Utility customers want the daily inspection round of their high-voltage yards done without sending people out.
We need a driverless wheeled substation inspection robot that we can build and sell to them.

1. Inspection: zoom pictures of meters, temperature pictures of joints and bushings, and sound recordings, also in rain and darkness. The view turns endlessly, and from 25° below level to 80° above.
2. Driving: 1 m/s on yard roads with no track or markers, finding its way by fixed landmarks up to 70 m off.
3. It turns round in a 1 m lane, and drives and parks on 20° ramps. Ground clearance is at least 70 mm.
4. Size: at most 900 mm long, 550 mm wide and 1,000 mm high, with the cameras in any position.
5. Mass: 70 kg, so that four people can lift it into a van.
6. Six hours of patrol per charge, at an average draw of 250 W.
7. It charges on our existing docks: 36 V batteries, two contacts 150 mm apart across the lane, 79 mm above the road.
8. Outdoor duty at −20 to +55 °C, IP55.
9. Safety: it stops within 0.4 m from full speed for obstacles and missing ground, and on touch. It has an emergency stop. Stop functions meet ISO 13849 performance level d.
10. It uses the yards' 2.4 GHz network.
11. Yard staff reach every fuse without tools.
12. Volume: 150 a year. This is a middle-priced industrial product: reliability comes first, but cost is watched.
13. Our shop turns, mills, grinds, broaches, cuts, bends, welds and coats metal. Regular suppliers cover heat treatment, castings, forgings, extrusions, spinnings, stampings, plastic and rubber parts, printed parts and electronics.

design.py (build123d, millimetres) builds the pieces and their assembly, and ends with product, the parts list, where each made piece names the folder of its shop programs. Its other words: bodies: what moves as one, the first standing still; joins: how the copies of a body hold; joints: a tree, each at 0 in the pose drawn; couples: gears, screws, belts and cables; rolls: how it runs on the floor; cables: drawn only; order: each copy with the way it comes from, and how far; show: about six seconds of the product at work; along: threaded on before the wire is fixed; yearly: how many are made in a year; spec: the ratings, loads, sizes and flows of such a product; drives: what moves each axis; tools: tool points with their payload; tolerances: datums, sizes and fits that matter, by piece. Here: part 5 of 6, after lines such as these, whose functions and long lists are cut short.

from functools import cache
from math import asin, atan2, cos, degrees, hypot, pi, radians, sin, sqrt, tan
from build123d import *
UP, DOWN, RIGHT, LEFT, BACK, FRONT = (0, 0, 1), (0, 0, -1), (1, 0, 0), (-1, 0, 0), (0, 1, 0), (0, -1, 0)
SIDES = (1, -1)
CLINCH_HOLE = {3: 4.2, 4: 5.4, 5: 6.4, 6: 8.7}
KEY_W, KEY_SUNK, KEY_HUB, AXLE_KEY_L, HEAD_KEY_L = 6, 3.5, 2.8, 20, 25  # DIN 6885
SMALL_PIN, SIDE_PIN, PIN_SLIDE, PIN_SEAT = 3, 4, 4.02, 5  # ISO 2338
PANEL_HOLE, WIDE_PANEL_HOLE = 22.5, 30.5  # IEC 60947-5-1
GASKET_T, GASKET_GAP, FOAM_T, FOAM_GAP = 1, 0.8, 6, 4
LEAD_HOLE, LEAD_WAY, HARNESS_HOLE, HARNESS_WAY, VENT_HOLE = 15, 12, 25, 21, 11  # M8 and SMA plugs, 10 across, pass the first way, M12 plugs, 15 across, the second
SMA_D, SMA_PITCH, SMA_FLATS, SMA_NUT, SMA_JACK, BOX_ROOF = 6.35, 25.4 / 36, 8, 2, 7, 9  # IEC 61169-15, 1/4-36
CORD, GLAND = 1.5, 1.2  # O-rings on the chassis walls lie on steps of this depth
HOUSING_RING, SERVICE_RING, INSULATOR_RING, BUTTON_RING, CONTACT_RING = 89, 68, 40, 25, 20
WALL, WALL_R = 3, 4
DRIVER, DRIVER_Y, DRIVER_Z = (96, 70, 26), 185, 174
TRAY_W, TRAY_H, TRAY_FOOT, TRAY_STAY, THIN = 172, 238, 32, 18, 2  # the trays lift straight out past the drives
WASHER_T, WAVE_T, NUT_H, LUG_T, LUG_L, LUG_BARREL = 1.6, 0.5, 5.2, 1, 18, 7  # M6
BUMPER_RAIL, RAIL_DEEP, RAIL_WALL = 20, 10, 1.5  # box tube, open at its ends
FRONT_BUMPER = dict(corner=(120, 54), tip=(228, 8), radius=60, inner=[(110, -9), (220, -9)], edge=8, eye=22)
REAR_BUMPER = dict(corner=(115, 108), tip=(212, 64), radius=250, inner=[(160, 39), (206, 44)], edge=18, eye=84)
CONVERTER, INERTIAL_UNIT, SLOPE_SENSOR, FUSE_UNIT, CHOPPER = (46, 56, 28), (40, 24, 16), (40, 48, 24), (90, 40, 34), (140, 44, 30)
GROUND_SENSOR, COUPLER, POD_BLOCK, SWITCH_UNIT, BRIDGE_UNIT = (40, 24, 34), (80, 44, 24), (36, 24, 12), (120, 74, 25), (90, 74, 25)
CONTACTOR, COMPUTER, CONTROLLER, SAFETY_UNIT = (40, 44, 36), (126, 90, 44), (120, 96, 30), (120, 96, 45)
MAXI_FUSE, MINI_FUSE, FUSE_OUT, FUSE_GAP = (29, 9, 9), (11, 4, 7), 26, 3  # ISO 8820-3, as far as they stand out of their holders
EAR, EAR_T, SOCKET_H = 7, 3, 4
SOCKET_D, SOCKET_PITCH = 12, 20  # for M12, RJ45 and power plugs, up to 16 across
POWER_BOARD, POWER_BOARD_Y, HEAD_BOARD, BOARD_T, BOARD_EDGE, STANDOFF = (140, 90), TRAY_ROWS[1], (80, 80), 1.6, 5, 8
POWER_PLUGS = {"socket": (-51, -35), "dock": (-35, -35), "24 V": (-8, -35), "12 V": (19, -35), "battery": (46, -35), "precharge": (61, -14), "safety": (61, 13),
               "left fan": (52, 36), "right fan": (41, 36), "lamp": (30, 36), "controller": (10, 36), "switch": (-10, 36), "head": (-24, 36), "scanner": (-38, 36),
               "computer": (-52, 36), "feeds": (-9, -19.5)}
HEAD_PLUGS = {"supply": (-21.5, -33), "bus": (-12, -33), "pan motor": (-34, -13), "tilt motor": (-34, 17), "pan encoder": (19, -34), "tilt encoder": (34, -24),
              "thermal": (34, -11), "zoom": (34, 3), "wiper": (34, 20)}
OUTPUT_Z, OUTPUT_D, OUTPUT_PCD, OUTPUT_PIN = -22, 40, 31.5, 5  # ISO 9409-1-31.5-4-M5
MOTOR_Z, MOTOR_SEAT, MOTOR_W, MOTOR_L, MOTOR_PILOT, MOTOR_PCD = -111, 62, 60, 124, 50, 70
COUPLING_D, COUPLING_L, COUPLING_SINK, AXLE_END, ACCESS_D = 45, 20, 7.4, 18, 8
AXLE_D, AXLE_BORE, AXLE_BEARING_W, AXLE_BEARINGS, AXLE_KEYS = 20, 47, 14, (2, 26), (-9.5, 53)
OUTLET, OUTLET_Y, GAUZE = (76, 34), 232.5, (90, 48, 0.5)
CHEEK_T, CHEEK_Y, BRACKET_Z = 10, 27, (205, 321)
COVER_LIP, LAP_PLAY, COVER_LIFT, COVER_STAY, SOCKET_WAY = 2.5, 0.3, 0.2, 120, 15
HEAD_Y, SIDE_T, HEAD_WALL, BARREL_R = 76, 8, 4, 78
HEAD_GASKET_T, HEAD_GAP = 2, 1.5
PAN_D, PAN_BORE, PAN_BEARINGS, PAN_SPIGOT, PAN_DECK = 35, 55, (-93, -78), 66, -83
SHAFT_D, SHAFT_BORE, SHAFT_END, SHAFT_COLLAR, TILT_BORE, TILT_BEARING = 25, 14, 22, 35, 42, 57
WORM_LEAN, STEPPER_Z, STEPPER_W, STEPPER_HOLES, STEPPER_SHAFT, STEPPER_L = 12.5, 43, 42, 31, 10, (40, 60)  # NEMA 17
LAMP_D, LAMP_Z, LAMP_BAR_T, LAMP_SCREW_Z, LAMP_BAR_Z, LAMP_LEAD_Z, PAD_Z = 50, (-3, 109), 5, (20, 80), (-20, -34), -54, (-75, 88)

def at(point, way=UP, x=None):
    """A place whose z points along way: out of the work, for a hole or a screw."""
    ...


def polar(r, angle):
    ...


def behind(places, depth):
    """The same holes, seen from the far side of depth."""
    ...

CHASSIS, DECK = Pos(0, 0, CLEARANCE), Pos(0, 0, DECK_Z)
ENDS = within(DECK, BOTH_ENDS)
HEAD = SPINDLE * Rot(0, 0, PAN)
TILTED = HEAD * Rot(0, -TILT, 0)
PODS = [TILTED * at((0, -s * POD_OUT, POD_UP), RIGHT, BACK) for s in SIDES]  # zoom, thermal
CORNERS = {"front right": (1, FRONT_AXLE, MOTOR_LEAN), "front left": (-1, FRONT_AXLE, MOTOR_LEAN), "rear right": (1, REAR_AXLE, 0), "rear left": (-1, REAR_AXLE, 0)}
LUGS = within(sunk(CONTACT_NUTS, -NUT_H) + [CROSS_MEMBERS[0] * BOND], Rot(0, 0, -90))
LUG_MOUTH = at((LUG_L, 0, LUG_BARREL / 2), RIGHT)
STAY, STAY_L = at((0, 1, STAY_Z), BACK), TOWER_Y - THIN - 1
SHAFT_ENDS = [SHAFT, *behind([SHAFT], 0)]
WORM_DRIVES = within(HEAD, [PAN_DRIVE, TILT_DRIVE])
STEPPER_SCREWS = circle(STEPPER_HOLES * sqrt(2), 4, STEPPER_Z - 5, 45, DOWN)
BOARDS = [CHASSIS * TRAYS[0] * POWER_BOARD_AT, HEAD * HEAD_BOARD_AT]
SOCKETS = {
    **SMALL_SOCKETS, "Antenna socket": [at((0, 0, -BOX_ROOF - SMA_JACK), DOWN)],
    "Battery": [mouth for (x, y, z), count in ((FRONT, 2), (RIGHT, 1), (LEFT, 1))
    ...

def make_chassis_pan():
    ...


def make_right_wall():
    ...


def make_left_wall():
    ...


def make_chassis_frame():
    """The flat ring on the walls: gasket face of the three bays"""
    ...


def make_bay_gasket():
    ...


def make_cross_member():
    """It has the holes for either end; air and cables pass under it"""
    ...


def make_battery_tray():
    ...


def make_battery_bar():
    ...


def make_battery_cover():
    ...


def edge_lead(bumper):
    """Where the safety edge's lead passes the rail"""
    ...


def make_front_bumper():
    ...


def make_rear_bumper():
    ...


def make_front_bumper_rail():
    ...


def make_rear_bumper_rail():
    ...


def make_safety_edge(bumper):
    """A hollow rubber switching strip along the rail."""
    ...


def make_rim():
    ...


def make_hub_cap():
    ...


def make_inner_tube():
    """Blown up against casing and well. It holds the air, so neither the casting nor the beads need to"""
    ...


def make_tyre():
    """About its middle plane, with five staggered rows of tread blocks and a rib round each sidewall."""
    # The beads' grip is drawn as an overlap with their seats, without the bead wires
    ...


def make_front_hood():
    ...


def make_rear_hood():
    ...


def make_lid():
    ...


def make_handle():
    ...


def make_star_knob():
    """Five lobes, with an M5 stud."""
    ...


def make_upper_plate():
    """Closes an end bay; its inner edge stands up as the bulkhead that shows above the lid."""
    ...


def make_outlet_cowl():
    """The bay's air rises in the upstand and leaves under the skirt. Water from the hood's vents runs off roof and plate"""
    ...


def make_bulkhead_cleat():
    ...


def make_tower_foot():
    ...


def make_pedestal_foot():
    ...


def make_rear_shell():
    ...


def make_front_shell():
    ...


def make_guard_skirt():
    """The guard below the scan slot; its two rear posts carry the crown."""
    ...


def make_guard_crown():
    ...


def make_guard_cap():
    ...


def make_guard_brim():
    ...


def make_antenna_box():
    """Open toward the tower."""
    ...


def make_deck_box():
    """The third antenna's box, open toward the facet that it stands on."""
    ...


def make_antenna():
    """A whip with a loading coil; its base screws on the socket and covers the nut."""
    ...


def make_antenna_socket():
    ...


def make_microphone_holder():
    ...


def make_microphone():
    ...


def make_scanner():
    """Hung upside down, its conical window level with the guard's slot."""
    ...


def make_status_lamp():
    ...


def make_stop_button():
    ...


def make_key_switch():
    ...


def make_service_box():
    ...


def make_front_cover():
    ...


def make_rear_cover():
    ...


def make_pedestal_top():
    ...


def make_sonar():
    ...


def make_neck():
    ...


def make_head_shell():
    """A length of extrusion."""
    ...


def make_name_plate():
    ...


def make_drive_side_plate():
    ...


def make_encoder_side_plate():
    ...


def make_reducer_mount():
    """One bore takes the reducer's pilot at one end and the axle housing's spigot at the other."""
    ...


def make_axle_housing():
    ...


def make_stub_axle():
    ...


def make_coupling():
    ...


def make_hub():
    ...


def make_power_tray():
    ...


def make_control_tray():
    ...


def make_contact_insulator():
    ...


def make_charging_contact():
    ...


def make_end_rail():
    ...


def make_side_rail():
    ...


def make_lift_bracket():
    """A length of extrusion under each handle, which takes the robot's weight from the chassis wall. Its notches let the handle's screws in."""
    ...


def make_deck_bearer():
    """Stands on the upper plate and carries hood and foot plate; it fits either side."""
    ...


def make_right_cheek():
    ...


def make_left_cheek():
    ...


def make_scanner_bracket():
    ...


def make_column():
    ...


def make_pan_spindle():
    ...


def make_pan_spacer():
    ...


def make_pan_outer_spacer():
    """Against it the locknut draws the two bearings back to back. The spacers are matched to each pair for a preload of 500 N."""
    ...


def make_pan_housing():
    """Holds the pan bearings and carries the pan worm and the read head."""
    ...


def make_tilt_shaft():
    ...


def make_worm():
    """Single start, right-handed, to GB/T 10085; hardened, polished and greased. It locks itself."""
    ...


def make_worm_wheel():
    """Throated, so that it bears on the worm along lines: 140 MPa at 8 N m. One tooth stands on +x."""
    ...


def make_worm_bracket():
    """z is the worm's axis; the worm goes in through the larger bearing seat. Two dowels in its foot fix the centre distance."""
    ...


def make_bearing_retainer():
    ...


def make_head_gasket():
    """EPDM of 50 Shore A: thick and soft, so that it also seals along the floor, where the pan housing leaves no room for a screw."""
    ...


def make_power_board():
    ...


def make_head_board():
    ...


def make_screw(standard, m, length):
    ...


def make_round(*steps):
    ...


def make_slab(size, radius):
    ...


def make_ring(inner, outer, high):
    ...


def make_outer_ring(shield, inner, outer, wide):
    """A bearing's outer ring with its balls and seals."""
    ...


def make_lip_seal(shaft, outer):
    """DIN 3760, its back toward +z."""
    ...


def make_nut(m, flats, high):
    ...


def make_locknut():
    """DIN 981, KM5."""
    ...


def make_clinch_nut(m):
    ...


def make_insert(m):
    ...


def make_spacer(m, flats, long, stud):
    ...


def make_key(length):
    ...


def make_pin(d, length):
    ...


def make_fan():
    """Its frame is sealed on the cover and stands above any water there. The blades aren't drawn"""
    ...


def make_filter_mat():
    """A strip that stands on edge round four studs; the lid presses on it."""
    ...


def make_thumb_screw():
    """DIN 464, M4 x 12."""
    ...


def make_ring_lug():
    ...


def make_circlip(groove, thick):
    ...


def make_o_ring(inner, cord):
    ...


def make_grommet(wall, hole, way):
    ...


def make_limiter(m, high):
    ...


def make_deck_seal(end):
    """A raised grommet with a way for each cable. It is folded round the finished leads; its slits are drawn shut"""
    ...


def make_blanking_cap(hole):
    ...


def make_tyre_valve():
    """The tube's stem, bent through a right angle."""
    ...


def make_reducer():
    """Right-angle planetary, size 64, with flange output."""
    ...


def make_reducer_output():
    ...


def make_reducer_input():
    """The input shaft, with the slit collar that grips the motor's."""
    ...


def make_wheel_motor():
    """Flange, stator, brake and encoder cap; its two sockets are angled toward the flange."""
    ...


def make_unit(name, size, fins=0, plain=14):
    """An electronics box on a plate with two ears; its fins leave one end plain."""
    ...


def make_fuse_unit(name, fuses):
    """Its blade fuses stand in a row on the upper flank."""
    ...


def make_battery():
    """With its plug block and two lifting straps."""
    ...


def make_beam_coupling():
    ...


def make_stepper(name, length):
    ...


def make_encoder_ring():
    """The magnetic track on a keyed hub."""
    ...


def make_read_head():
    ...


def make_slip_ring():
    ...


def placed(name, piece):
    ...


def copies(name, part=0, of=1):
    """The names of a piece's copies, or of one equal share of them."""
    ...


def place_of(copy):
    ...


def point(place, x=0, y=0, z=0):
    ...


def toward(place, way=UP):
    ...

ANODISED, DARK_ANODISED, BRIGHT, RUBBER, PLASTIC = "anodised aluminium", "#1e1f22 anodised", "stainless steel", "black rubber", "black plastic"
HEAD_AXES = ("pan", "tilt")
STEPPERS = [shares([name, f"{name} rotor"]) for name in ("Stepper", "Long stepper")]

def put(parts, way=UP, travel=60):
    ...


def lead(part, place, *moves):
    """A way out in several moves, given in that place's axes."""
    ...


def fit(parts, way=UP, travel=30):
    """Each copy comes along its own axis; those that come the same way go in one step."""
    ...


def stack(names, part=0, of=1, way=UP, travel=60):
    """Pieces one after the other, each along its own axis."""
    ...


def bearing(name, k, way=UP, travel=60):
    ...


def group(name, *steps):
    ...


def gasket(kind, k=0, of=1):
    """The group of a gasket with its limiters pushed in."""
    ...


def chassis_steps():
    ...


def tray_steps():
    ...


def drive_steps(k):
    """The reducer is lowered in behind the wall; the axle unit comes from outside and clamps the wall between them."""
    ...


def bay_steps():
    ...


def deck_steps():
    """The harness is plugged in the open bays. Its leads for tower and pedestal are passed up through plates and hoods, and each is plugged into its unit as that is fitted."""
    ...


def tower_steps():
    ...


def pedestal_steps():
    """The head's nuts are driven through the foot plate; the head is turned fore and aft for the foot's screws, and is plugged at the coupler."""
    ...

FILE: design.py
def head_steps():
    left, right = toward(HEAD, BACK), toward(HEAD, FRONT)
    for k, axis in enumerate(HEAD_AXES):
        yield group(f"{axis} worm", put(f"Worm-{k + 1}"), bearing("Thrust bearing", k, DOWN), bearing("Worm bearing", k))
        yield group(f"{axis} drive", put(f"Worm bracket-{k + 1}"), *stack(["Worm shim"], k, 2, DOWN, 80), put(f"@{axis} worm", toward(WORM_DRIVES[k], DOWN), 80),
                    *stack(["Bearing retainer"], k, 2, DOWN), *stack(["Retainer screw", "Beam coupling"], k, 2), *fit(STEPPERS[k]),
                    *[lead(screw, WORM_DRIVES[k], (0, 0, -12), (3 * hole.position.X, 0, 0)) for screw, hole in zip(copies("Stepper screw", k, 2), STEPPER_SCREWS)],
                    *stack(["Coupling set screw, thread lock"], k, 2))
    yield group("pan housing", put("Pan housing-1"), bearing("Pan bearing", 1, DOWN), put("Pan spacer-1", DOWN), put("Pan outer spacer-1", DOWN),
                bearing("Pan bearing", 0, DOWN), put("Pan circlip-1", DOWN), put("Pan seal-1", DOWN))
    yield group("pan unit", put("Pan spindle-1"), *fit(["Head key-1"]), put("@pan housing", UP, 80), put("Worm wheel-1"), put("Encoder ring-1"), put("Pan locknut-1"),
                put("@pan drive", left), *stack(["Drive dowel", "Drive screw, thread lock"], 0, 2), *fit("Pan encoder post"), *stack(["Encoder read head", "Encoder screw"], 0, 2),
                put(["Slip ring-1", "Slip ring rotor-1"], DOWN), *fit("Slip ring screw"))
    # Both tilt bearings are pressed on the loose shaft by a sleeve on their inner rings, with the shaft's far end on the anvil.
    yield group("tilt shaft", put("Tilt shaft-1"), *fit(["Head key-2", "Head key-3"]),
                *[put(part, right, 100) for part in ("Worm wheel-2", "Support washer-2")], bearing("Tilt bearing", 1, UP, 80),
                *[put(part, left, 100) for part in ("Encoder ring-2", "Stop collar-1", "Support washer-1")], bearing("Tilt bearing", 0, UP, 80))
    # The drive side plate is warmed to 70 C: its seat grows by 0.05, and takes the outer ring with no force through the balls.
    yield group("drive side", put("Drive side plate-1"), put("Tilt seal-2", left), put("@tilt shaft", left, 80),
                put("@tilt drive", toward(WORM_DRIVES[1], RIGHT)), *stack(["Drive dowel", "Drive screw, thread lock"], 1, 2))
    yield group("shelf", put("Board shelf-1"), *fit(copies("Standoff", 1, 2), DOWN), *fit("Head board"), *fit(copies("Board screw", 1, 2)))
    yield group("encoder side", put("Encoder side plate-1"), put("Tilt seal-1", right), *fit("Stop pin"), *fit("Tilt encoder post"),
                *stack(["Encoder read head", "Encoder screw"], 1, 2))
    yield from [gasket("Head", k, 2) for k in range(2)]
    yield group("neck", put("Neck-1"), *fit("Neck screw"))
    # The board is plugged through the open encoder side, and the pods' leads are left hanging out of the shaft. Only the read head's lead, on its loop, goes to the closing plate.
    yield group("head", put("Head shell-1"), *fit("Side dowel"), lead("@pan unit", HEAD, (0, 0, 24), (0, 140, 0)), *fit("Floor screw, thread lock"), *fit("Breather"),
                put("@Head gasket 2", right), put("@drive side", right, 200), put("@shelf", left, 150), put("@Head gasket 1", left), put("@encoder side", left, 120),
                *fit("Side screw"), *fit("V-ring", UP, 50), put("@neck", DOWN), *fit("Spindle screw", UP, 60), *fit("Name plate"))

def pod_steps(k):
    """The saddle is dowelled in the tube and clamped on the shaft; the cassette of cap, window and camera slides in from the front, and is plugged from the rear."""
    name, ahead, astern = ("Zoom", "Thermal")[k], toward(PODS[k]), toward(PODS[k], DOWN)
    if k:
        yield group("thermal pane", put("Window bezel-1"), put("Thermal window-1", astern))
        pane, on_cap, on_tube = "@thermal pane", [], fit(copies("Pod pad")[1:]) + fit(copies("Pad screw, thread lock")[1:])
    else:
        yield group("lamp", put("Lamp-1"), *fit("Lamp bar", FRONT), *fit("Lamp screw"))
        yield group("wiper", put("Wiper arm-1"), *fit("Wiper blade", RIGHT))
        pane, on_cap = "Zoom window-1", [put(["Wiper motor-1", "Wiper shaft-1"], astern), *fit("Wiper screw, thread lock", UP, 50), put("@wiper", ahead), *fit("Wiper nut, thread lock")]
        on_tube = [*stack(["Pod pad", "Pad screw, thread lock"], 0, 3), put("@lamp", toward(PODS[k], BACK)), *fit("Lamp bar screw, thread lock", UP, 14), *fit("Pod grommet")]
    yield group(f"{name} saddle", put(f"Saddle-{k + 1}"), *stack(["Saddle dowel"], k, 2), *stack(["Saddle O-ring"], k, 2, DOWN))
    yield group(f"{name} tube", put(f"{name} tube-1"), lead(f"@{name} saddle", PODS[k], (-6 * SIDES[k], 0, 0), (0, 0, -150)), *fit(copies("Saddle screw, thread lock", k, 2)), *on_tube)
    yield put(f"@{name} tube", toward(SHAFT_ENDS[1 - k]))
    yield from stack(["Saddle set screw, thread lock", "Saddle clamp screw, thread lock"], k, 2, UP, 130)
    yield group(f"{name} tray", *stack(["Camera tray", "Pod block nut"], k, 2))
    yield group(f"{name} cassette", put(f"{name} cap-1"), put(f"Window O-ring-{k + 1}", astern), put(pane, astern), *stack(["Window heater", "Window ring"], k, 2, DOWN),
                put(f"@{name} tray", astern), *fit(copies("Ring screw", k, 2)), *on_cap, put(f"{name} camera-1", astern, 190),
                *stack(["Camera screw", "Pod terminal block", "Pod block screw"], k, 2))
    yield from [gasket("Pod", 2 * k + end, 4) for end in range(2)]
    yield put(f"@Pod gasket {2 * k + 1}", ahead)
    yield put(f"@{name} cassette", ahead, 190)
    yield put(f"@Pod gasket {2 * k + 2}", astern)
    yield group(f"{name} rear cap", *stack(["Rear cap", "Desiccant"], k, 2))
    yield put(f"@{name} rear cap", astern)
    yield from fit(copies("Cap screw", k, 2))


def lid_steps():
    yield put("Filter mat-1", UP, 30)
    yield group("lid", *stack(["Lid", "Small lid cap", "Large lid cap"]))
    yield lead("@lid", DECK, (0, 0, 30), (400, 0, 0))
    yield from fit("Star knob")


ORDER = [*chassis_steps(), *tray_steps(), *[step for k in range(len(CORNERS)) for step in drive_steps(k)], *bay_steps(), *deck_steps(), *tower_steps(),
         *head_steps(), *pedestal_steps(), *pod_steps(0), *pod_steps(1), *lid_steps()]

# ---------------------------------------------------------------- cables

FRAMES = {"frame": Location(), "head": HEAD, "pods": TILTED}
BEND = 3.2  # least radius, in diameters
RED, GREY, ORANGE, GREEN, YELLOW = (f"{colour} plastic" for colour in ("red", "grey", "orange", "green", "yellow"))


def socket(copy, k=0):
    return place_of(copy) * SOCKETS[copy.rpartition("-")[0]][k]


def power_plug(name):
    return BOARDS[0] * Pos(*POWER_PLUGS[name], BOARD_T + SOCKET_H)


def head_plug(name):
    return BOARDS[1] * Pos(*HEAD_PLUGS[name], BOARD_T + SOCKET_H)


def tail(copy, z, way=DOWN, across=(0, 0)):
    """Where a fixed lead leaves a unit."""
    return place_of(copy) * at((*across, z), way)


def lug(k):
    return LUGS[k] * LUG_MOUTH


def edge_tail(copy, bumper):
    return behind([place_of(copy) * edge_lead(bumper)], 0)[0]


def cable(d, finish, start, out, end, back, **corners):
    """Runs out from start, round the corners given for each body in its frame, and back into end."""
    bodies = list(corners)
    line = [(bodies[0], Vector(point(start, z=z))) for z in (0, out)]
    line += [(body, Vector(point(FRAMES[body], *corner))) for body in bodies for corner in corners[body]]
    line += [(bodies[-1], Vector(point(end, z=z))) for z in (back, 0)]
    ways = [(b - a).normalized() for (_, a), (_, b) in zip(line, line[1:])]
    through = [(*line[0], ways[0])]
    for (body, corner), before, after in zip(line[1:], ways, ways[1:]):
        reach = BEND * d * tan(radians(before.get_angle(after) / 2))
        through += [(body, corner - before * reach, before), (body, corner + after * reach, after)]
    through.append((*line[-1], ways[-1]))
    return {"d": d, "finish": finish, "through": [[body, list(p), list(way)] for body, p, way in through]}


# Every lead ends in a keyed plug or a ring lug. Each hole on its way passes the plug, and a grommet that grips a lead is split. The plugs of the safety edges,
# sensors, lamps, microphone and antennas, and all that go through pan spindle or tilt shaft, are 10 across at most.
# Plugs and ties aren't drawn, nor the 200 mm of slack under each deck grommet and each fan, for setting deck and battery cover aside
# Supply rails. Every fuse that has to be changed stands under the battery cover.
#   36 V         battery, turned on by the key switch; 15 A fuse to the power board, where dock and service socket charge it through ideal diodes
#   36 V drives  60 A fuse, contactor, and a 15 A fuse for each of the four drivers: 6 A rated, 13 A at peak torque
#                precharge from the power board through 47 ohm, 0.9 A at most; its lead has a 2 A fuse in the distribution block
#                brake chopper, on a 15 A fuse: takes 430 W at 45 V when the pack is cold or full. A stop returns 290 W at most, a descent 94 W
#   24 V, 8 A    7.5 A fuse and converter; on self-resetting fuses: computer, motion controller, scanner, status lamp, head, safety controller; 5.9 A with all on
#   24 V, 2.7 A  from the safety controller: contactor's coil, the drivers' logic and brakes, ground and slope sensors, head's drives
#   12 V, 6 A    3 A fuse and converter; on self-resetting fuses: switch and bridge, both fans, and through the motion controller the inertial unit and ultrasonic sensors
#   5 V, 0.1 A   from the computer's USB port: microphone
#   24 V to the head, on two slip ring ways each and three for the return: 1.2 A for board, pods and window heaters; 1 A, cut by a stop, for both steppers and the wiper
#                wired pin to pin from the power board to the head board: 1 drives, 2 return, 3 board and pods
#   12 V, 1.6 A and 3.3 V, 0.35 A in the head, from the head board's two converters: cameras and lamp; controller and encoders
# Wheel motors, their brakes and their encoders hang on their own drivers, which the motion controller commands by CAN; the battery reports charge, current and temperature there.
# Steppers, pan and tilt encoders, wiper, lamp and window heaters hang on the head board, which it commands by RS-485 through the slip ring.
# The safety controller reports its state to the motion controller on 24 V lines, and acts by itself:
#   Stop button     two channels. The drivers ramp down in 0.45 s from any speed; after 0.5 s STO, the contactor and the head's drive supply drop, and the brakes fall in. The stop is latched.
#   Reset           by the key, if the mirror contact shows the contactor open: 0.5 s of precharge, then the contactor closes.
#   Slope sensor    limits the speed to 1.1 m/s up to 6 degrees, 0.5 m/s up to 15 and 0.1 m/s up to 25. Downhill the ramp then asks 0.36, 0.39 and 0.49 g of the 0.53 g that tip the robot.
#   Ground sensors  anything within 1.5 m slows the robot to 0.1 m/s; anything within 0.4 m, or a missing floor, stops it and locks that direction alone.
#                   The ramp from 1.1 m/s takes 0.36 m, with 0.1 s of delay.
#   Docking         asked for by the motion controller on two channels. The speed is held to 0.1 m/s, and for 20 s at most the ground sensors take the field set
#                   that leaves out the dock's 79 mm tongue and its end wall. Stop button and edges stay live.
#   Safety edges    stop the wheels at once and lock that direction alone in the drivers, so that the robot can back off.
#   Brake release   the key holds STO and lifts the brakes from the logic supply, for pushing; with a flat battery the service socket feeds it.
# Air comes in under the lid's edges, passes mat, fans and battery, and leaves both end bays through the cowls and the hoods' vents: 35 m3/h against 42 Pa, or 10.5 W/K.
# With 4 W/K through the walls, 95 W of loss and 60 W of sun warm the bays by 11 K, to 66 C at most; their units are bought for 70 C. The pack lies first in the stream,
# 2.5 K over the outside air: it runs the robot at 55 C outside, and is charged in the dock's shade up to 50 C.
CABLES = [
    # Battery, fuse, contactor and the chassis' bond: single cores of 10 mm2
    cable(7, RED, socket("Battery-1"), 33, socket("Main fuse-1", 2), 39, frame=[(27, -103, 252)]),
    cable(7, RUBBER, socket("Battery-1", 1), 33, socket("Distribution block-1", 6), 37, frame=[(-22, -103, 250)]),
    cable(7, RED, socket("Main fuse-1"), 22, socket("Contactor-1", 1), 36, frame=[(112, -82, 211)]),
    cable(7, RED, socket("Contactor-1"), 41, socket("Distribution block-1", 2), 30, frame=[(-12, -84, 224)]),
    cable(7, GREEN, socket("Distribution block-1"), 18, lug(2), 31, frame=[(-47, -101, 218)]),
    # Power board and dock: single cores of 2.5 mm2; the converters' two feeds, 1 mm2
    cable(3.5, RED, socket("Main fuse-1", 3), 48, power_plug("battery") * Pos(-3.6, 0), 18, frame=[(4, -144, 245), (-4, -186, 240)]),
    cable(3.5, RUBBER, socket("Distribution block-1", 1), 22, power_plug("battery") * Pos(3.6, 0), 17, frame=[(-69, -106, 245), (-71, -181, 236)]),
    cable(3.5, RED, lug(0), 11, power_plug("dock") * Pos(-2.5, 0), 18, frame=[(132, 81, 112), (123, -67, 160)]),
    cable(3.5, RUBBER, lug(1), 12, power_plug("dock") * Pos(2.5, 0), 34, frame=[(-120, 88, 124), (-131, -35, 163), (-70, -195, 208)]),
    cable(5, RED, socket("Main fuse-1", 1), 22, power_plug("feeds"), 22, frame=[(89, -108, 243), (73, -133, 236), (71, -188, 232)]),
    # Supplies of the drivers and the brake chopper, 2 x 1.5 mm2
    cable(6, RUBBER, socket("Distribution block-1", 5), 31, socket("Motor driver-1", 4), 24, frame=[(52, -115, 232)]),
    cable(6, RUBBER, socket("Distribution block-1", 4), 54, socket("Motor driver-2"), 31, frame=[(-76, -118, 216)]),
    cable(6, RUBBER, socket("Distribution block-1", 7), 35, socket("Motor driver-3"), 53, frame=[(123, -74, 218), (138, 64, 215)]),
    cable(6, RUBBER, socket("Distribution block-1", 9), 27, socket("Motor driver-4", 4), 28, frame=[(-128, -56, 244), (-129, 76, 216), (-78, 143, 217)]),
    cable(6, RUBBER, socket("Distribution block-1", 3), 48, socket("Brake chopper-1"), 30, frame=[(-74, -173, 183)]),
    # Wheel motors: phases 3 x 1.5 mm2, brake 2 x 0.34 mm2
    cable(7.5, ORANGE, socket("Motor driver-1", 2), 38, socket("Wheel motor-1", 1), 38, frame=[]),
    cable(7.5, ORANGE, socket("Motor driver-2", 2), 38, socket("Wheel motor-2"), 38, frame=[]),
    cable(7.5, ORANGE, socket("Motor driver-3", 2), 33, socket("Wheel motor-3"), 52, frame=[]),
    cable(7.5, ORANGE, socket("Motor driver-4", 2), 32, socket("Wheel motor-4", 1), 53, frame=[]),
    # Wheel encoders
    cable(4, GREEN, socket("Motor driver-1", 1), 22, socket("Wheel motor-1"), 39, frame=[]),
    cable(4, GREEN, socket("Motor driver-2", 5), 22, socket("Wheel motor-2", 1), 39, frame=[]),
    cable(4, GREEN, socket("Motor driver-3", 5), 21, socket("Wheel motor-3", 1), 31, frame=[]),
    cable(4, GREEN, socket("Motor driver-4", 1), 21, socket("Wheel motor-4"), 31, frame=[]),
    # Converters, in and out; service socket; precharge; the key switch's lead to the battery
    cable(5, GREY, power_plug("24 V"), 35, socket("Converter 24 V-1"), 24, frame=[]),
    cable(5, GREY, power_plug("12 V"), 35, socket("Converter 12 V-1"), 25, frame=[]),
    cable(5, RUBBER, tail("Service box-1", 0), 24, power_plug("socket"), 39, frame=[(51, -283, 280), (92, -285, 291), (96, -257, 292)]),
    cable(3, GREY, power_plug("precharge"), 17, socket("Distribution block-1", 8), 35, frame=[(-107, -122, 229)]),
    cable(3, GREY, tail("Key switch-1", -36, DOWN, (5, 0)), 11, socket("Battery-1", 2), 83, frame=[(92, -189, 258), (99, -118, 233), (125, -68, 296)]),
    # Safety controller: its supply and reports, stop button, key, edges, ground sensors, slope sensor, docking request, contactor, and each driver's STO, locks and logic supply
    cable(5, YELLOW, power_plug("safety"), 36, socket("Safety controller-1", 10), 47, frame=[]),
    cable(4, YELLOW, tail("Stop button-1", -36), 32, socket("Safety controller-1", 11), 48, frame=[]),
    cable(3, YELLOW, tail("Key switch-1", -36, DOWN, (-5, 0)), 21, socket("Safety controller-1"), 34, frame=[]),
    cable(3.5, RUBBER, edge_tail("Front safety edge-1", FRONT_BUMPER), 18, socket("Safety controller-1", 8), 34,
          frame=[(-35, -312, 108), (-35, -281, 108), (-95, -263, 118)]),
    cable(3.5, RUBBER, edge_tail("Rear safety edge-1", REAR_BUMPER), 14, socket("Safety controller-1", 7), 30,
          frame=[(35, 308, 108), (35, 288, 108), (93, 155, 100), (138, 38, 94), (122, -187, 94)]),
    cable(3.5, RUBBER, socket("Ground sensor-1"), 29, socket("Safety controller-1", 3), 32,
          frame=[(91, -324, 118), (35, -315, 108), (35, -282, 108), (97, -261, 118)]),
    cable(3.5, RUBBER, socket("Ground sensor-2"), 45, socket("Safety controller-1", 12), 34,
          frame=[(-35, 311, 108), (-35, 288, 108), (-101, 131, 99), (-122, 79, 98), (-129, -28, 94), (-99, -147, 94)]),
    cable(4, YELLOW, socket("Slope sensor-1"), 35, socket("Safety controller-1", 13), 36, frame=[]),
    cable(3, YELLOW, socket("Motion controller-1", 5), 37, socket("Safety controller-1", 6), 29, frame=[(93, 203, 178), (132, 26, 188), (125, -159, 182)]),
    cable(4, YELLOW, socket("Safety controller-1", 1), 44, socket("Contactor-1", 2), 29, frame=[(97, -154, 325)]),
    cable(5, YELLOW, socket("Safety controller-1", 4), 39, socket("Motor driver-1"), 25, frame=[(99, -243, 228), (80, -225, 236)]),
    cable(5, YELLOW, socket("Safety controller-1", 15), 38, socket("Motor driver-2", 4), 27, frame=[(-100, -245, 228), (-82, -226, 236)]),
    cable(5, YELLOW, socket("Safety controller-1", 5), 33, socket("Motor driver-3", 1), 41, frame=[(135, -146, 190), (136, 68, 178)]),
    cable(5, YELLOW, socket("Safety controller-1", 14), 35, socket("Motor driver-4", 5), 40, frame=[(-118, -152, 189), (-129, -15, 187), (-121, 89, 186)]),
    # Feeds from the power board
    cable(4, GREY, power_plug("computer"), 20, socket("Computer-1", 2), 37, frame=[(119, -144, 244), (134, -65, 250), (113, 181, 233), (111, 208, 235)]),
    cable(5, GREY, power_plug("controller"), 26, socket("Motion controller-1", 6), 37, frame=[(63, -202, 252), (132, -122, 223), (141, 135, 196), (126, 208, 188)]),
    cable(4, GREY, power_plug("switch"), 32, socket("Ethernet switch-1", 5), 44, frame=[(-76, -203, 270), (-134, -56, 211)]),
    cable(4, GREY, power_plug("scanner"), 21, socket("Laser scanner-1", 1), 41, frame=[(9, -187, 340), (9, -187, 369)]),
    cable(3, GREY, power_plug("lamp"), 19, socket("Status lamp-1"), 38, frame=[(0, -187, 344), (0, -187, 369)]),
    cable(5, GREY, power_plug("head"), 23, socket("Head coupler-1", 1), 23,
          frame=[(79, -195, 268), (122, -127, 237), (132, 86, 230), (30, 120, 250), (0, 169, 320), (0, 169, 372), (-15, 167, 490), (-28, 176, 495), (-54, 176, 495), (-66, 154, 494)]),
    cable(3, GREY, socket("Inlet fan-1"), 29, power_plug("right fan"), 18,
          frame=[(72, -18, 334), (37, -65, 329), (8, -94, 240), (6, -103, 239), (5, -115, 245), (-4, -200, 292)]),
    cable(3, GREY, socket("Inlet fan-2"), 28, power_plug("left fan"), 16,
          frame=[(-70, -17, 332), (-70, -71, 320), (-66, -71, 254), (-63, -83, 245), (-57, -117, 243), (-59, -155, 315), (-59, -167, 330)]),
    # Ethernet
    cable(4, GREEN, socket("Ethernet switch-1"), 41, socket("Wireless bridge-1", 3), 34, frame=[]),
    cable(4, GREEN, socket("Ethernet switch-1", 4), 40, socket("Laser scanner-1"), 41,
          frame=[(-138, 107, 220), (-127, -61, 216), (-80, -102, 222), (-15, -143, 309), (-9, -187, 346), (-9, -187, 368)]),
    cable(4, GREEN, socket("Ethernet switch-1", 3), 38, socket("Computer-1"), 43, frame=[(-78, 173, 209)]),
    cable(3, GREEN, socket("Ethernet switch-1", 2), 39, socket("Head coupler-1", 3), 23,
          frame=[(-26, 138, 224), (-9, 169, 350), (-9, 169, 369), (-26, 180, 486), (-55, 180, 486)]),
    cable(3, GREEN, socket("Ethernet switch-1", 1), 36, socket("Head coupler-1", 2), 23,
          frame=[(-24, 137, 218), (9, 169, 350), (9, 169, 369), (2, 174, 411), (-28, 175, 489), (-55, 175, 489)]),
    # CAN, from driver to driver, ending at the battery
    cable(3, GREY, socket("Motion controller-1", 3), 37, socket("Motor driver-4"), 25, frame=[]),
    cable(3, GREY, socket("Motor driver-4", 3), 19, socket("Motor driver-3", 4), 17, frame=[(-58, 223, 238), (57, 223, 225)]),
    cable(3, GREY, socket("Motor driver-3", 3), 28, socket("Motor driver-1", 5), 38, frame=[(125, 75, 195), (128, -47, 177)]),
    cable(3, GREY, socket("Motor driver-1", 3), 18, socket("Motor driver-2", 3), 17, frame=[(16, -217, 198)]),
    cable(3, GREY, socket("Motor driver-2", 1), 22, socket("Battery-1", 3), 25, frame=[(-79, -106, 247), (-86, -71, 285), (-76, -71, 315)]),
    # Serial lines, sensors, the microphone's USB lead and the antennas
    cable(3, GREY, socket("Motion controller-1"), 36, socket("Computer-1", 1), 37, frame=[]),
    cable(3, GREY, socket("Motion controller-1", 7), 54, socket("Head coupler-1"), 22,
          frame=[(5, 218, 246), (0, 178, 350), (0, 178, 413), (-27, 180, 498), (-59, 180, 498)]),
    cable(3, GREY, socket("Motion controller-1", 4), 35, socket("Inertial unit-1"), 34, frame=[(-98, 249, 142), (-3, 223, 164)]),
    cable(3, RUBBER, socket("Motion controller-1", 9), 39, socket("Ultrasonic sensor-1"), 28,
          frame=[(66, 215, 327), (9, 187, 339), (9, 187, 459), (27, 185, 495), (56, 185, 495)]),
    cable(3, RUBBER, socket("Motion controller-1", 8), 38, socket("Ultrasonic sensor-2"), 33,
          frame=[(92, 234, 222), (-1, 220, 302), (9, 178, 348), (9, 178, 369), (26, 185, 489), (59, 185, 489)]),
    cable(3, RUBBER, socket("Motion controller-1", 1), 40, socket("Ultrasonic sensor-3"), 28,
          frame=[(-64, 229, 289), (-38, 223, 329), (-9, 187, 339), (-9, 187, 451), (-26, 185, 495), (-56, 185, 495)]),
    cable(3, RUBBER, socket("Motion controller-1", 2), 36, socket("Ultrasonic sensor-4"), 33,
          frame=[(-104, 230, 267), (-58, 212, 329), (-9, 178, 341), (-9, 178, 369), (-26, 185, 489), (-59, 185, 489)]),
    cable(3, RUBBER, socket("Computer-1", 3), 36, socket("Microphone-1"), 20,
          frame=[(111, 144, 247), (129, 90, 239), (132, -53, 274), (78, -112, 237), (18, -147, 315), (0, -169, 349), (0, -169, 381), (0, -147, 474)]),
    cable(3, RUBBER, socket("Wireless bridge-1", 2), 30, socket("Antenna socket-1"), 22,
          frame=[(120, 88, 208), (131, -53, 203), (79, -116, 236), (17, -154, 327), (9, -169, 343), (9, -169, 369), (44, -178, 494)]),
    cable(3, RUBBER, socket("Wireless bridge-1", 1), 48, socket("Antenna socket-2"), 22,
          frame=[(98, 106, 231), (119, 88, 249), (134, -55, 278), (66, -111, 244), (32, -130, 282), (16, -140, 302), (2, -173, 340), (0, -178, 350), (0, -178, 377), (-45, -178, 494)]),
    cable(3, RUBBER, socket("Wireless bridge-1"), 32, socket("Antenna socket-3"), 36,
          frame=[(134, 86, 220), (122, -66, 231), (52, -114, 248), (17, -145, 293), (-9, -169, 349), (-9, -169, 380), (-54, -173, 370), (-77, -173, 370), (-129, -180, 363), (-138, -180, 379)]),
    # The slip ring's own leads, to the coupler
    cable(4, GREY, socket("Head coupler-1", 5), 25, tail("Slip ring-1", -2, DOWN, polar(5, 270)), 27, frame=[(61, 176, 495), (25, 176, 495)]),
    cable(3, GREY, socket("Head coupler-1", 4), 23, tail("Slip ring-1", -2, DOWN, polar(5, 0)), 14, frame=[(55, 180, 498), (27, 180, 498)]),
    cable(3, GREEN, socket("Head coupler-1", 6), 23, tail("Slip ring-1", -2, DOWN, polar(5, 180)), 33, frame=[(55, 175, 489), (23, 175, 489)]),
    cable(3, GREEN, socket("Head coupler-1", 7), 23, tail("Slip ring-1", -2, DOWN, polar(5, 90)), 20, frame=[(55, 180, 486), (27, 180, 486)]),
    # Head: supplies and RS-485 from the slip ring, steppers, encoders; the tilt encoder's loop lets its side plate stand 100 off
    cable(3, GREY, tail("Slip ring rotor-1", 34, UP, polar(2.6, 190)), 50, head_plug("supply"), 14, head=[(-25, 31, 2)]),
    cable(2, GREY, tail("Slip ring rotor-1", 34, UP, polar(2.6, 105)), 50, head_plug("bus"), 14, head=[(-27, 27, 7)]),
    cable(3.5, ORANGE, head_plug("pan motor"), 6, socket("Stepper-1"), 6, head=[]),
    cable(3.5, ORANGE, head_plug("tilt motor"), 4, socket("Long stepper-1"), 13, head=[]),
    cable(3, GREEN, head_plug("pan encoder"), 5, socket("Encoder read head-1"), 5, head=[]),
    cable(3, GREEN, head_plug("tilt encoder"), 3, socket("Encoder read head-2"), 12, head=[(37, 46, 8), (44, 51, -62), (44, 26, -62)]),
    # Pods: each lead hangs in a loop in front of the tilt shaft, enters its slot, runs along the bore and is plugged in the pod
    cable(3.5, GREY, head_plug("wiper"), 10, socket("Pod terminal block-1"), 14, head=[(44, 9, 23), (62, 2, 14), (53, -14, 10.5)], pods=[(0, -14, 0), (0, -128, 0)]),
    cable(3, GREY, head_plug("zoom"), 40, socket("Pod terminal block-1", 3), 11, head=[(56, 11, -4), (55.5, -2, 14.5)], pods=[(0, -2, 3.5), (0, -127, 3.5)]),
    cable(3, GREY, head_plug("thermal"), 8, socket("Pod terminal block-2"), 11, head=[(51, 34, 23), (54.5, 14, 14)], pods=[(0, 14, 3.5), (0, 127, 3.5)]),
    cable(3, GREEN, tail("Slip ring rotor-1", 34, UP, polar(2.6, 285)), 48, socket("Zoom camera-1", 1), 10,
          head=[(-13, -1, -19), (17, -19, -17), (50, -20, -10), (47, -8, 5)], pods=[(0, -8, -3.5), (0, -131, -3.5)]),
    cable(3, GREEN, tail("Slip ring rotor-1", 34, UP, polar(2.6, 20)), 46, socket("Thermal camera-1"), 9,
          head=[(-4, -4, -24), (52, -8, -5), (52, 8, 7)], pods=[(0, 8, -3.5), (0, 127, -3.5)]),
    # In the pods: cameras, window heaters, wiper and lamp
    cable(2.5, GREY, socket("Pod terminal block-1", 2), 6, socket("Zoom camera-1"), 5, pods=[]),
    cable(2.5, GREY, socket("Pod terminal block-2", 5), 6, socket("Thermal camera-1", 1), 5, pods=[]),
    cable(2, RED, socket("Pod terminal block-1", 4), 7, tail("Window heater-1", 0, DOWN, (0, 30)), 95, pods=[]),
    cable(2, RED, socket("Pod terminal block-2", 4), 5, tail("Window heater-2", 0, DOWN, (0, 30)), 90, pods=[]),
    cable(3.5, GREY, socket("Pod terminal block-1", 5), 8, tail("Wiper motor-1", -37), 23, pods=[(-24, -147, 1)]),
    cable(3.5, RUBBER, socket("Pod terminal block-1", 1), 12, tail("Lamp-1", LAMP_Z[0] - 10), 5, pods=[(-54, -141, 55), (-54, -141, 82)]),
]

SHOW = [
    {"move": {"roll": 450}, "seconds": 1.5},
    {"move": {"pan": -85, "tilt": -35}, "seconds": 1.8},
    {"light": True, "seconds": 0.4},
    {"move": {"pan": -190, "tilt": 30}, "seconds": 2.4},
    {"move": {"wiper": 90}, "seconds": 0.8},
    {"move": {"wiper": 0, "tilt": 10, "roll": 750}, "seconds": 1},
]

if __name__ == "__main__":
    assembly = Compound(children=[
        *placed("Chassis pan", make_chassis_pan()),  # Chassis pan
        *placed("Right wall", make_right_wall()),  # Right wall
        *placed("Left wall", make_left_wall()),  # Left wall
        *placed("Cross member", make_cross_member()),  # Cross member
        *placed("Battery tray", make_battery_tray()),  # Battery tray
        *placed("Chassis frame", make_chassis_frame()),  # Chassis frame
        *placed("Stud", make_ring(0, 4, 12)),  # Stud
        *placed("Stud nut", make_nut(4, 7, 5)),  # Stud nut
        *placed("Drain plug", make_grommet(WALL, VENT_HOLE, 0)),  # Drain plug
        *placed("End rail", make_end_rail()),  # End rail
        *placed("Side rail", make_side_rail()),  # Side rail
        *placed("Rail screw, thread lock", make_screw("ISO7380", 4, 12)),  # Rail screw, thread lock
        *placed("Front bumper", make_front_bumper()),  # Front bumper
        *placed("Rear bumper", make_rear_bumper()),  # Rear bumper
        *placed("Front bumper rail", make_front_bumper_rail()),  # Front bumper rail
        *placed("Rear bumper rail", make_rear_bumper_rail()),  # Rear bumper rail
        *placed("Front safety edge", make_safety_edge(FRONT_BUMPER)),  # Front safety edge
        *placed("Rear safety edge", make_safety_edge(REAR_BUMPER)),  # Rear safety edge
        *placed("Bumper nut", make_clinch_nut(6)),  # Bumper nut
        *placed("Bumper screw", make_screw("ISO7380", 6, 12)),  # Bumper screw
        *placed("Wall grommet", make_grommet(WALL, LEAD_WAY, 3.5)),  # Wall grommet
        *placed("Rail grommet", make_grommet(RAIL_WALL, LEAD_WAY, 3.5)),  # Rail grommet
        *placed("Ground sensor", make_unit("Ground sensor", GROUND_SENSOR)),  # Ground sensor
        *placed("Sensor stud", make_ring(0, 4, 12)),  # Sensor stud
        *placed("Sensor nut", make_nut(4, 7, 5)),  # Sensor nut
        *placed("Reducer", make_reducer()),  # Reducer
        *placed("Reducer output", make_reducer_output()),  # Reducer output
        *placed("Reducer input", make_reducer_input()),  # Reducer input
        *placed("Clamp screw", make_screw("ISO4762", 4, 10)),  # Clamp screw
        *placed("Access plug", make_grommet(WALL, ACCESS_D, 0)),  # Access plug
        *placed("Wheel motor", make_wheel_motor()),  # Wheel motor
        *placed("Wheel motor rotor", make_ring(0, 14, MOTOR_L + 11.8)),  # Wheel motor rotor
        *placed("Motor screw", make_screw("ISO4762", 5, 16)),  # Motor screw
        *placed("Reducer mount", make_reducer_mount()),  # Reducer mount
        *placed("Reducer screw", make_screw("ISO4762", 4, 12)),  # Reducer screw
        *placed("Coupling", make_coupling()),  # Coupling
        *placed("Coupling dowel", make_pin(OUTPUT_PIN, 12)),  # Coupling dowel
        *placed("Coupling screw, thread lock", make_screw("ISO4762", 5, 20)),  # Coupling screw, thread lock
        *placed("Axle housing", make_axle_housing()),  # Axle housing
        *placed("Housing screw, thread lock", make_screw("ISO4762", 5, 20)),  # Housing screw, thread lock
        *placed("Housing O-ring", make_o_ring(HOUSING_RING, CORD)),  # Housing O-ring
        *placed("Stub axle", make_stub_axle()),  # Stub axle
        *placed("Axle bearing inner", make_ring(AXLE_D, 28.6, AXLE_BEARING_W)),  # Axle bearing inner
        *placed("Axle bearing outer", make_outer_ring(28.7, 40, AXLE_BORE, AXLE_BEARING_W)),  # Axle bearing outer
        *placed("Axle circlip", make_circlip(49.5, 1.75)),  # Axle circlip
        *placed("Axle seal", make_lip_seal(32, AXLE_BORE)),  # Axle seal
        *placed("Axle key", make_key(AXLE_KEY_L)),  # Axle key
        *placed("Hub", make_hub()),  # Hub
        *placed("Axle washer", make_ring(17, 30, 3)),  # Axle washer
        *placed("Axle nut, thread lock", make_nut(16, 24, 8)),  # Axle nut, thread lock
        *placed("Rim", make_rim()),  # Rim
        *placed("Hub cap", make_hub_cap()),  # Hub cap
        *placed("Tyre", make_tyre()),  # Tyre
        *placed("Inner tube", make_inner_tube()),  # Inner tube
        *placed("Tyre valve", make_tyre_valve()),  # Tyre valve
        *placed("Wheel bolt, thread lock", make_screw("ISO4017", 6, 20)),  # Wheel bolt, thread lock
        *placed("Battery", make_battery()),  # Battery
        *placed("Floor nut", make_clinch_nut(5)),  # Floor nut
        *placed("Tie rod", make_round((0, -240), (5, -240), (5, 0), (0, 0))),  # Tie rod
        *placed("Battery bar", make_battery_bar()),  # Battery bar
        *placed("Tie nut", make_nut(5, 8, 6.2)),  # Tie nut
        *placed("Motor driver", make_unit("Motor driver", DRIVER, 9, 2 * SOCKET_PITCH)),  # Motor driver
        *placed("Power tray", make_power_tray()),  # Power tray
        *placed("Control tray", make_control_tray()),  # Control tray
        *placed("Tray stay", make_nut(4, 7, TRAY_STAY)),  # Tray stay
        *placed("Tray screw, thread lock", make_screw("ISO7380", 4, 8)),  # Tray screw, thread lock
        *placed("Converter 24 V", make_unit("Converter 24 V", CONVERTER, 5)),  # Converter 24 V
        *placed("Converter 12 V", make_unit("Converter 12 V", CONVERTER, 5)),  # Converter 12 V
        *placed("Contactor", make_unit("Contactor", CONTACTOR)),  # Contactor
        *placed("Brake chopper", make_unit("Brake chopper", CHOPPER, 5)),  # Brake chopper
        *placed("Safety controller", make_unit("Safety controller", SAFETY_UNIT)),  # Safety controller
        *placed("Slope sensor", make_unit("Slope sensor", SLOPE_SENSOR)),  # Slope sensor
        *placed("Main fuse", make_fuse_unit("Main fuse", [MAXI_FUSE] + 3 * [MINI_FUSE])),  # Main fuse
        *placed("Distribution block", make_fuse_unit("Distribution block", 6 * [MINI_FUSE])),  # Distribution block
        *placed("Computer", make_unit("Computer", COMPUTER, 11)),  # Computer
        *placed("Motion controller", make_unit("Motion controller", CONTROLLER)),  # Motion controller
        *placed("Ethernet switch", make_unit("Ethernet switch", SWITCH_UNIT)),  # Ethernet switch
        *placed("Wireless bridge", make_unit("Wireless bridge", BRIDGE_UNIT)),  # Wireless bridge
        *placed("Unit nut", make_clinch_nut(4)),  # Unit nut
        *placed("Unit screw", make_screw("ISO7380", 4, 8)),  # Unit screw
        *placed("Unit stud", make_ring(0, 4, 12)),  # Unit stud
        *placed("Unit lock nut", make_nut(4, 7, 5)),  # Unit lock nut
        *placed("Power board", make_power_board()),  # Power board
        *placed("Head board", make_head_board()),  # Head board
        *placed("Standoff", make_ring(3, CLINCH_HOLE[3], STANDOFF)),  # Standoff
        *placed("Board screw", make_screw("ISO7380", 3, 6)),  # Board screw
        *placed("Inertial unit", make_unit("Inertial unit", INERTIAL_UNIT)),  # Inertial unit
        *placed("Contact insulator", make_contact_insulator()),  # Contact insulator
        *placed("Charging contact", make_charging_contact()),  # Charging contact
        *placed("Insulator O-ring", make_o_ring(INSULATOR_RING, CORD)),  # Insulator O-ring
        *placed("Contact O-ring", make_o_ring(CONTACT_RING, CORD)),  # Contact O-ring
        *placed("Contact washer", make_ring(6.4, 18, WASHER_T)),  # Contact washer
        *placed("Contact wave washer", make_ring(6.4, 12, WAVE_T)),  # Contact wave washer
        *placed("Contact nut", make_nut(6, 10, NUT_H)),  # Contact nut
        *placed("Ring lug", make_ring_lug()),  # Ring lug
        *placed("Lug nut", make_nut(6, 10, 7)),  # Lug nut
        *placed("Bond stud", make_ring(0, 6, 15)),  # Bond stud
        *placed("Stop button", make_stop_button()),  # Stop button
        *placed("Key switch", make_key_switch()),  # Key switch
        *placed("Service box", make_service_box()),  # Service box
        *placed("Button O-ring", make_o_ring(BUTTON_RING, CORD)),  # Button O-ring
        *placed("Service O-ring", make_o_ring(SERVICE_RING, CORD)),  # Service O-ring
        *placed("Service screw", make_screw("ISO7380", 4, 12)),  # Service screw
        *placed("Panel nut", make_nut(22, 25, 3)),  # Panel nut
        *placed("Bay gasket", make_bay_gasket()),  # Bay gasket
        *placed("Bay limiter", make_limiter(4, FOAM_GAP)),  # Bay limiter
        *placed("Upper plate", make_upper_plate()),  # Upper plate
        *placed("Deck bearer", make_deck_bearer()),  # Deck bearer
        *placed("Battery cover", make_battery_cover()),  # Battery cover
        *placed("Cover stud", make_ring(0, 4, 12)),  # Cover stud
        *placed("Thumb screw", make_thumb_screw()),  # Thumb screw
        *placed("Front deck grommet", make_deck_seal(ENDS[0])),  # Front deck grommet
        *placed("Rear deck grommet", make_deck_seal(ENDS[1])),  # Rear deck grommet
        *placed("Inlet fan", make_fan()),  # Inlet fan
        *placed("Fan nut", make_nut(4, 7, 5)),  # Fan nut
        *placed("Filter mat", make_filter_mat()),  # Filter mat
        *placed("Outlet cowl", make_outlet_cowl()),  # Outlet cowl
        *placed("Cowl screw, thread lock", make_screw("ISO7380", 4, 8)),  # Cowl screw, thread lock
        *placed("Outlet gauze", make_slab(GAUZE, 8)),  # Outlet gauze
        *placed("Bulkhead cleat", make_bulkhead_cleat()),  # Bulkhead cleat
        *placed("Cleat screw, thread lock", make_screw("ISO7380", 4, 8)),  # Cleat screw, thread lock
        *placed("Plate screw, thread lock", make_screw("ISO7380", 4, 16)),  # Plate screw, thread lock
        *placed("Plate dowel", make_pin(SIDE_PIN, 14)),  # Plate dowel
        *placed("Bearer nut", make_clinch_nut(5)),  # Bearer nut
        *placed("Lip nut", make_clinch_nut(4)),  # Lip nut
        *placed("Front hood", make_front_hood()),  # Front hood
        *placed("Rear hood", make_rear_hood()),  # Rear hood
        *placed("Lid", make_lid()),  # Lid
        *placed("Small lid cap", make_blanking_cap(PANEL_HOLE)),  # Small lid cap
        *placed("Large lid cap", make_blanking_cap(WIDE_PANEL_HOLE)),  # Large lid cap
        *placed("Hood screw, thread lock", make_screw("ISO7380", 4, 12)),  # Hood screw, thread lock
        *placed("Handle", make_handle()),  # Handle
        *placed("Handle screw, thread lock", make_screw("ISO7380", 5, 16)),  # Handle screw, thread lock
        *placed("Lift bracket", make_lift_bracket()),  # Lift bracket
        *placed("Lift nut", make_clinch_nut(5)),  # Lift nut
        *placed("Lift screw, thread lock", make_screw("ISO7380", 5, 12)),  # Lift screw, thread lock
        *placed("Star knob", make_star_knob()),  # Star knob
        *placed("Tower foot", make_tower_foot()),  # Tower foot
        *placed("Pedestal foot", make_pedestal_foot()),  # Pedestal foot
        *placed("Foot screw", make_screw("ISO10642", 5, 16)),  # Foot screw
        *placed("Foot dowel", make_pin(SIDE_PIN, 12)),  # Foot dowel
        *placed("Deck box", make_deck_box()),  # Deck box
        *placed("Deck box nut", make_clinch_nut(4)),  # Deck box nut
        *placed("Deck box screw, thread lock", make_screw("ISO4762", 4, 12)),  # Deck box screw, thread lock
        *placed("Right cheek", make_right_cheek()),  # Right cheek
        *placed("Left cheek", make_left_cheek()),  # Left cheek
        *placed("Scanner bracket", make_scanner_bracket()),  # Scanner bracket
        *placed("Mast screw", make_screw("ISO10642", 5, 16)),  # Mast screw
        *placed("Bracket nut", make_clinch_nut(5)),  # Bracket nut
        *placed("Laser scanner", make_scanner()),  # Laser scanner
        *placed("Scanner screw", make_screw("ISO7380", 5, 10)),  # Scanner screw
        *placed("Shell stay", make_spacer(4, 8, STAY_L, 9)),  # Shell stay
        *placed("Rear shell", make_rear_shell()),  # Rear shell
        *placed("Front shell", make_front_shell()),  # Front shell
        *placed("Guard skirt", make_guard_skirt()),  # Guard skirt
        *placed("Guard crown", make_guard_crown()),  # Guard crown
        *placed("Guard cap", make_guard_cap()),  # Guard cap
        *placed("Guard brim", make_guard_brim()),  # Guard brim

        *placed("Shell screw, thread lock", make_screw("ISO7380", 4, 12)),  # Shell screw, thread lock
        *placed("Status lamp", make_status_lamp()),  # Status lamp
        *placed("Antenna box", make_antenna_box()),  # Antenna box
        *placed("Box screw, thread lock", make_screw("ISO4762", 4, 12)),  # Box screw, thread lock
        *placed("Antenna socket", make_antenna_socket()),  # Antenna socket
        *placed("Antenna nut", make_nut(SMA_D, SMA_FLATS, SMA_NUT)),  # Antenna nut
        *placed("Antenna", make_antenna()),  # Antenna
        *placed("Microphone holder", make_microphone_holder()),  # Microphone holder
        *placed("Microphone", make_microphone()),  # Microphone
        *placed("Shell grommet", make_grommet(THIN, LEAD_HOLE, LEAD_WAY)),  # Shell grommet
        *placed("Cheek grommet", make_grommet(CHEEK_T, LEAD_HOLE, LEAD_WAY)),  # Cheek grommet
        *placed("Harness grommet", make_grommet(WALL, HARNESS_HOLE, HARNESS_WAY)),  # Harness grommet
        *placed("Holder nut", make_clinch_nut(4)),  # Holder nut
        *placed("Holder screw, thread lock", make_screw("ISO4762", 4, 12)),  # Holder screw, thread lock
        *placed("Column", make_column()),  # Column
        *placed("Pedestal top", make_pedestal_top()),  # Pedestal top
        *placed("Front cover", make_front_cover()),  # Front cover
        *placed("Rear cover", make_rear_cover()),  # Rear cover
        *placed("Cover insert", make_insert(4)),  # Cover insert
        *placed("Cover stay", make_spacer(4, 7, COVER_STAY, 7)),  # Cover stay
        *placed("Cover screw", make_screw("ISO7380", 4, 12)),  # Cover screw
        *placed("Ultrasonic sensor", make_sonar()),  # Ultrasonic sensor
        *placed("Head coupler", make_unit("Head coupler", COUPLER)),  # Head coupler
        *placed("Coupler screw", make_screw("ISO7380", 4, 8)),  # Coupler screw
        *placed("Neck", make_neck()),  # Neck
        *placed("Neck screw", make_screw("ISO4762", 6, 25)),  # Neck screw
        *placed("Neck nut", make_nut(6, 10, 7)),  # Neck nut
        *placed("Pan spindle", make_pan_spindle()),  # Pan spindle
        *placed("Spindle screw", make_screw("ISO4762", 5, 16)),  # Spindle screw
        *placed("Slip ring", make_slip_ring()),  # Slip ring
        *placed("Slip ring rotor", make_round((0, 4.1), (11.8, 4.1), (11.8, 21.9), (7.8, 21.9), (7.8, 34), (0, 34))),  # Slip ring rotor
        *placed("Slip ring screw", make_screw("ISO7380", 3, 6)),  # Slip ring screw
        *placed("Pan housing", make_pan_housing()),  # Pan housing
        *placed("Floor screw, thread lock", make_screw("ISO7380", 5, 16)),  # Floor screw, thread lock
        *placed("Pan bearing inner", make_ring(PAN_D, 41, 10)),  # Pan bearing inner
        *placed("Pan bearing outer", make_outer_ring(41.1, 49, PAN_BORE, 10)),  # Pan bearing outer
        *placed("Pan spacer", make_pan_spacer()),  # Pan spacer
        *placed("Pan outer spacer", make_pan_outer_spacer()),  # Pan outer spacer
        *placed("Pan circlip", make_circlip(PAN_BORE + 3, 2)),  # Pan circlip
        *placed("Pan seal", make_lip_seal(40, PAN_BORE)),  # Pan seal
        *placed("Pan locknut", make_locknut()),  # Pan locknut
        *placed("Worm wheel", make_worm_wheel()),  # Worm wheel
        *placed("Head key", make_key(HEAD_KEY_L)),  # Head key
        *placed("Worm", make_worm()),  # Worm
        *placed("Worm bracket", make_worm_bracket()),  # Worm bracket
        *placed("Drive screw, thread lock", make_screw("ISO4762", 4, 12)),  # Drive screw, thread lock
        *placed("Drive dowel", make_pin(SMALL_PIN, 10)),  # Drive dowel
        *placed("Thrust bearing inner", make_ring(8, 12.5, 7)),  # Thrust bearing inner
        *placed("Thrust bearing outer", make_outer_ring(12.6, 18, 22, 7)),  # Thrust bearing outer
        *placed("Worm bearing inner", make_ring(6, 8.9, 5)),  # Worm bearing inner
        *placed("Worm bearing outer", make_outer_ring(9, 12.5, 15, 5)),  # Worm bearing outer
        *placed("Worm shim", make_ring(12, 14.9, 0.15)),  # Worm shim
        *placed("Bearing retainer", make_bearing_retainer()),  # Bearing retainer
        *placed("Retainer screw", make_screw("ISO7380", 3, 6)),  # Retainer screw
        *placed("Beam coupling", make_beam_coupling()),  # Beam coupling
        *placed("Coupling set screw, thread lock", make_screw("ISO4026", 3, 5)),  # Coupling set screw, thread lock
        *placed("Stepper", make_stepper("Stepper", STEPPER_L[0])),  # Stepper
        *placed("Stepper rotor", make_ring(0, 5, STEPPER_SHAFT + STEPPER_L[0] - 4)),  # Stepper rotor
        *placed("Long stepper", make_stepper("Long stepper", STEPPER_L[1])),  # Long stepper
        *placed("Long stepper rotor", make_ring(0, 5, STEPPER_SHAFT + STEPPER_L[1] - 4)),  # Long stepper rotor
        *placed("Stepper screw", make_screw("ISO4762", 3, 8)),  # Stepper screw
        *placed("Encoder ring", make_encoder_ring()),  # Encoder ring
        *placed("Encoder read head", make_read_head()),  # Encoder read head
        *placed("Pan encoder post", make_spacer(3, 5.5, 35, 4)),  # Pan encoder post
        *placed("Tilt encoder post", make_spacer(3, 5.5, 25, 4)),  # Tilt encoder post
        *placed("Encoder screw", make_screw("ISO4762", 3, 10)),  # Encoder screw
        *placed("Head shell", make_head_shell()),  # Head shell
        *placed("Drive side plate", make_drive_side_plate()),  # Drive side plate
        *placed("Encoder side plate", make_encoder_side_plate()),  # Encoder side plate
        *placed("Head gasket", make_head_gasket()),  # Head gasket
        *placed("Head limiter", make_limiter(4, HEAD_GAP)),  # Head limiter
        *placed("Side screw", make_screw("ISO4762", 4, 12)),  # Side screw
        *placed("Side dowel", make_pin(SIDE_PIN, 12)),  # Side dowel
        *placed("Breather", make_grommet(HEAD_WALL, VENT_HOLE, 0)),  # Breather
        *placed("Name plate", make_name_plate()),  # Name plate
        *placed("Tilt shaft", make_tilt_shaft()),  # Tilt shaft
        *placed("Tilt bearing inner", make_ring(SHAFT_D, 30.5, 9)),  # Tilt bearing inner
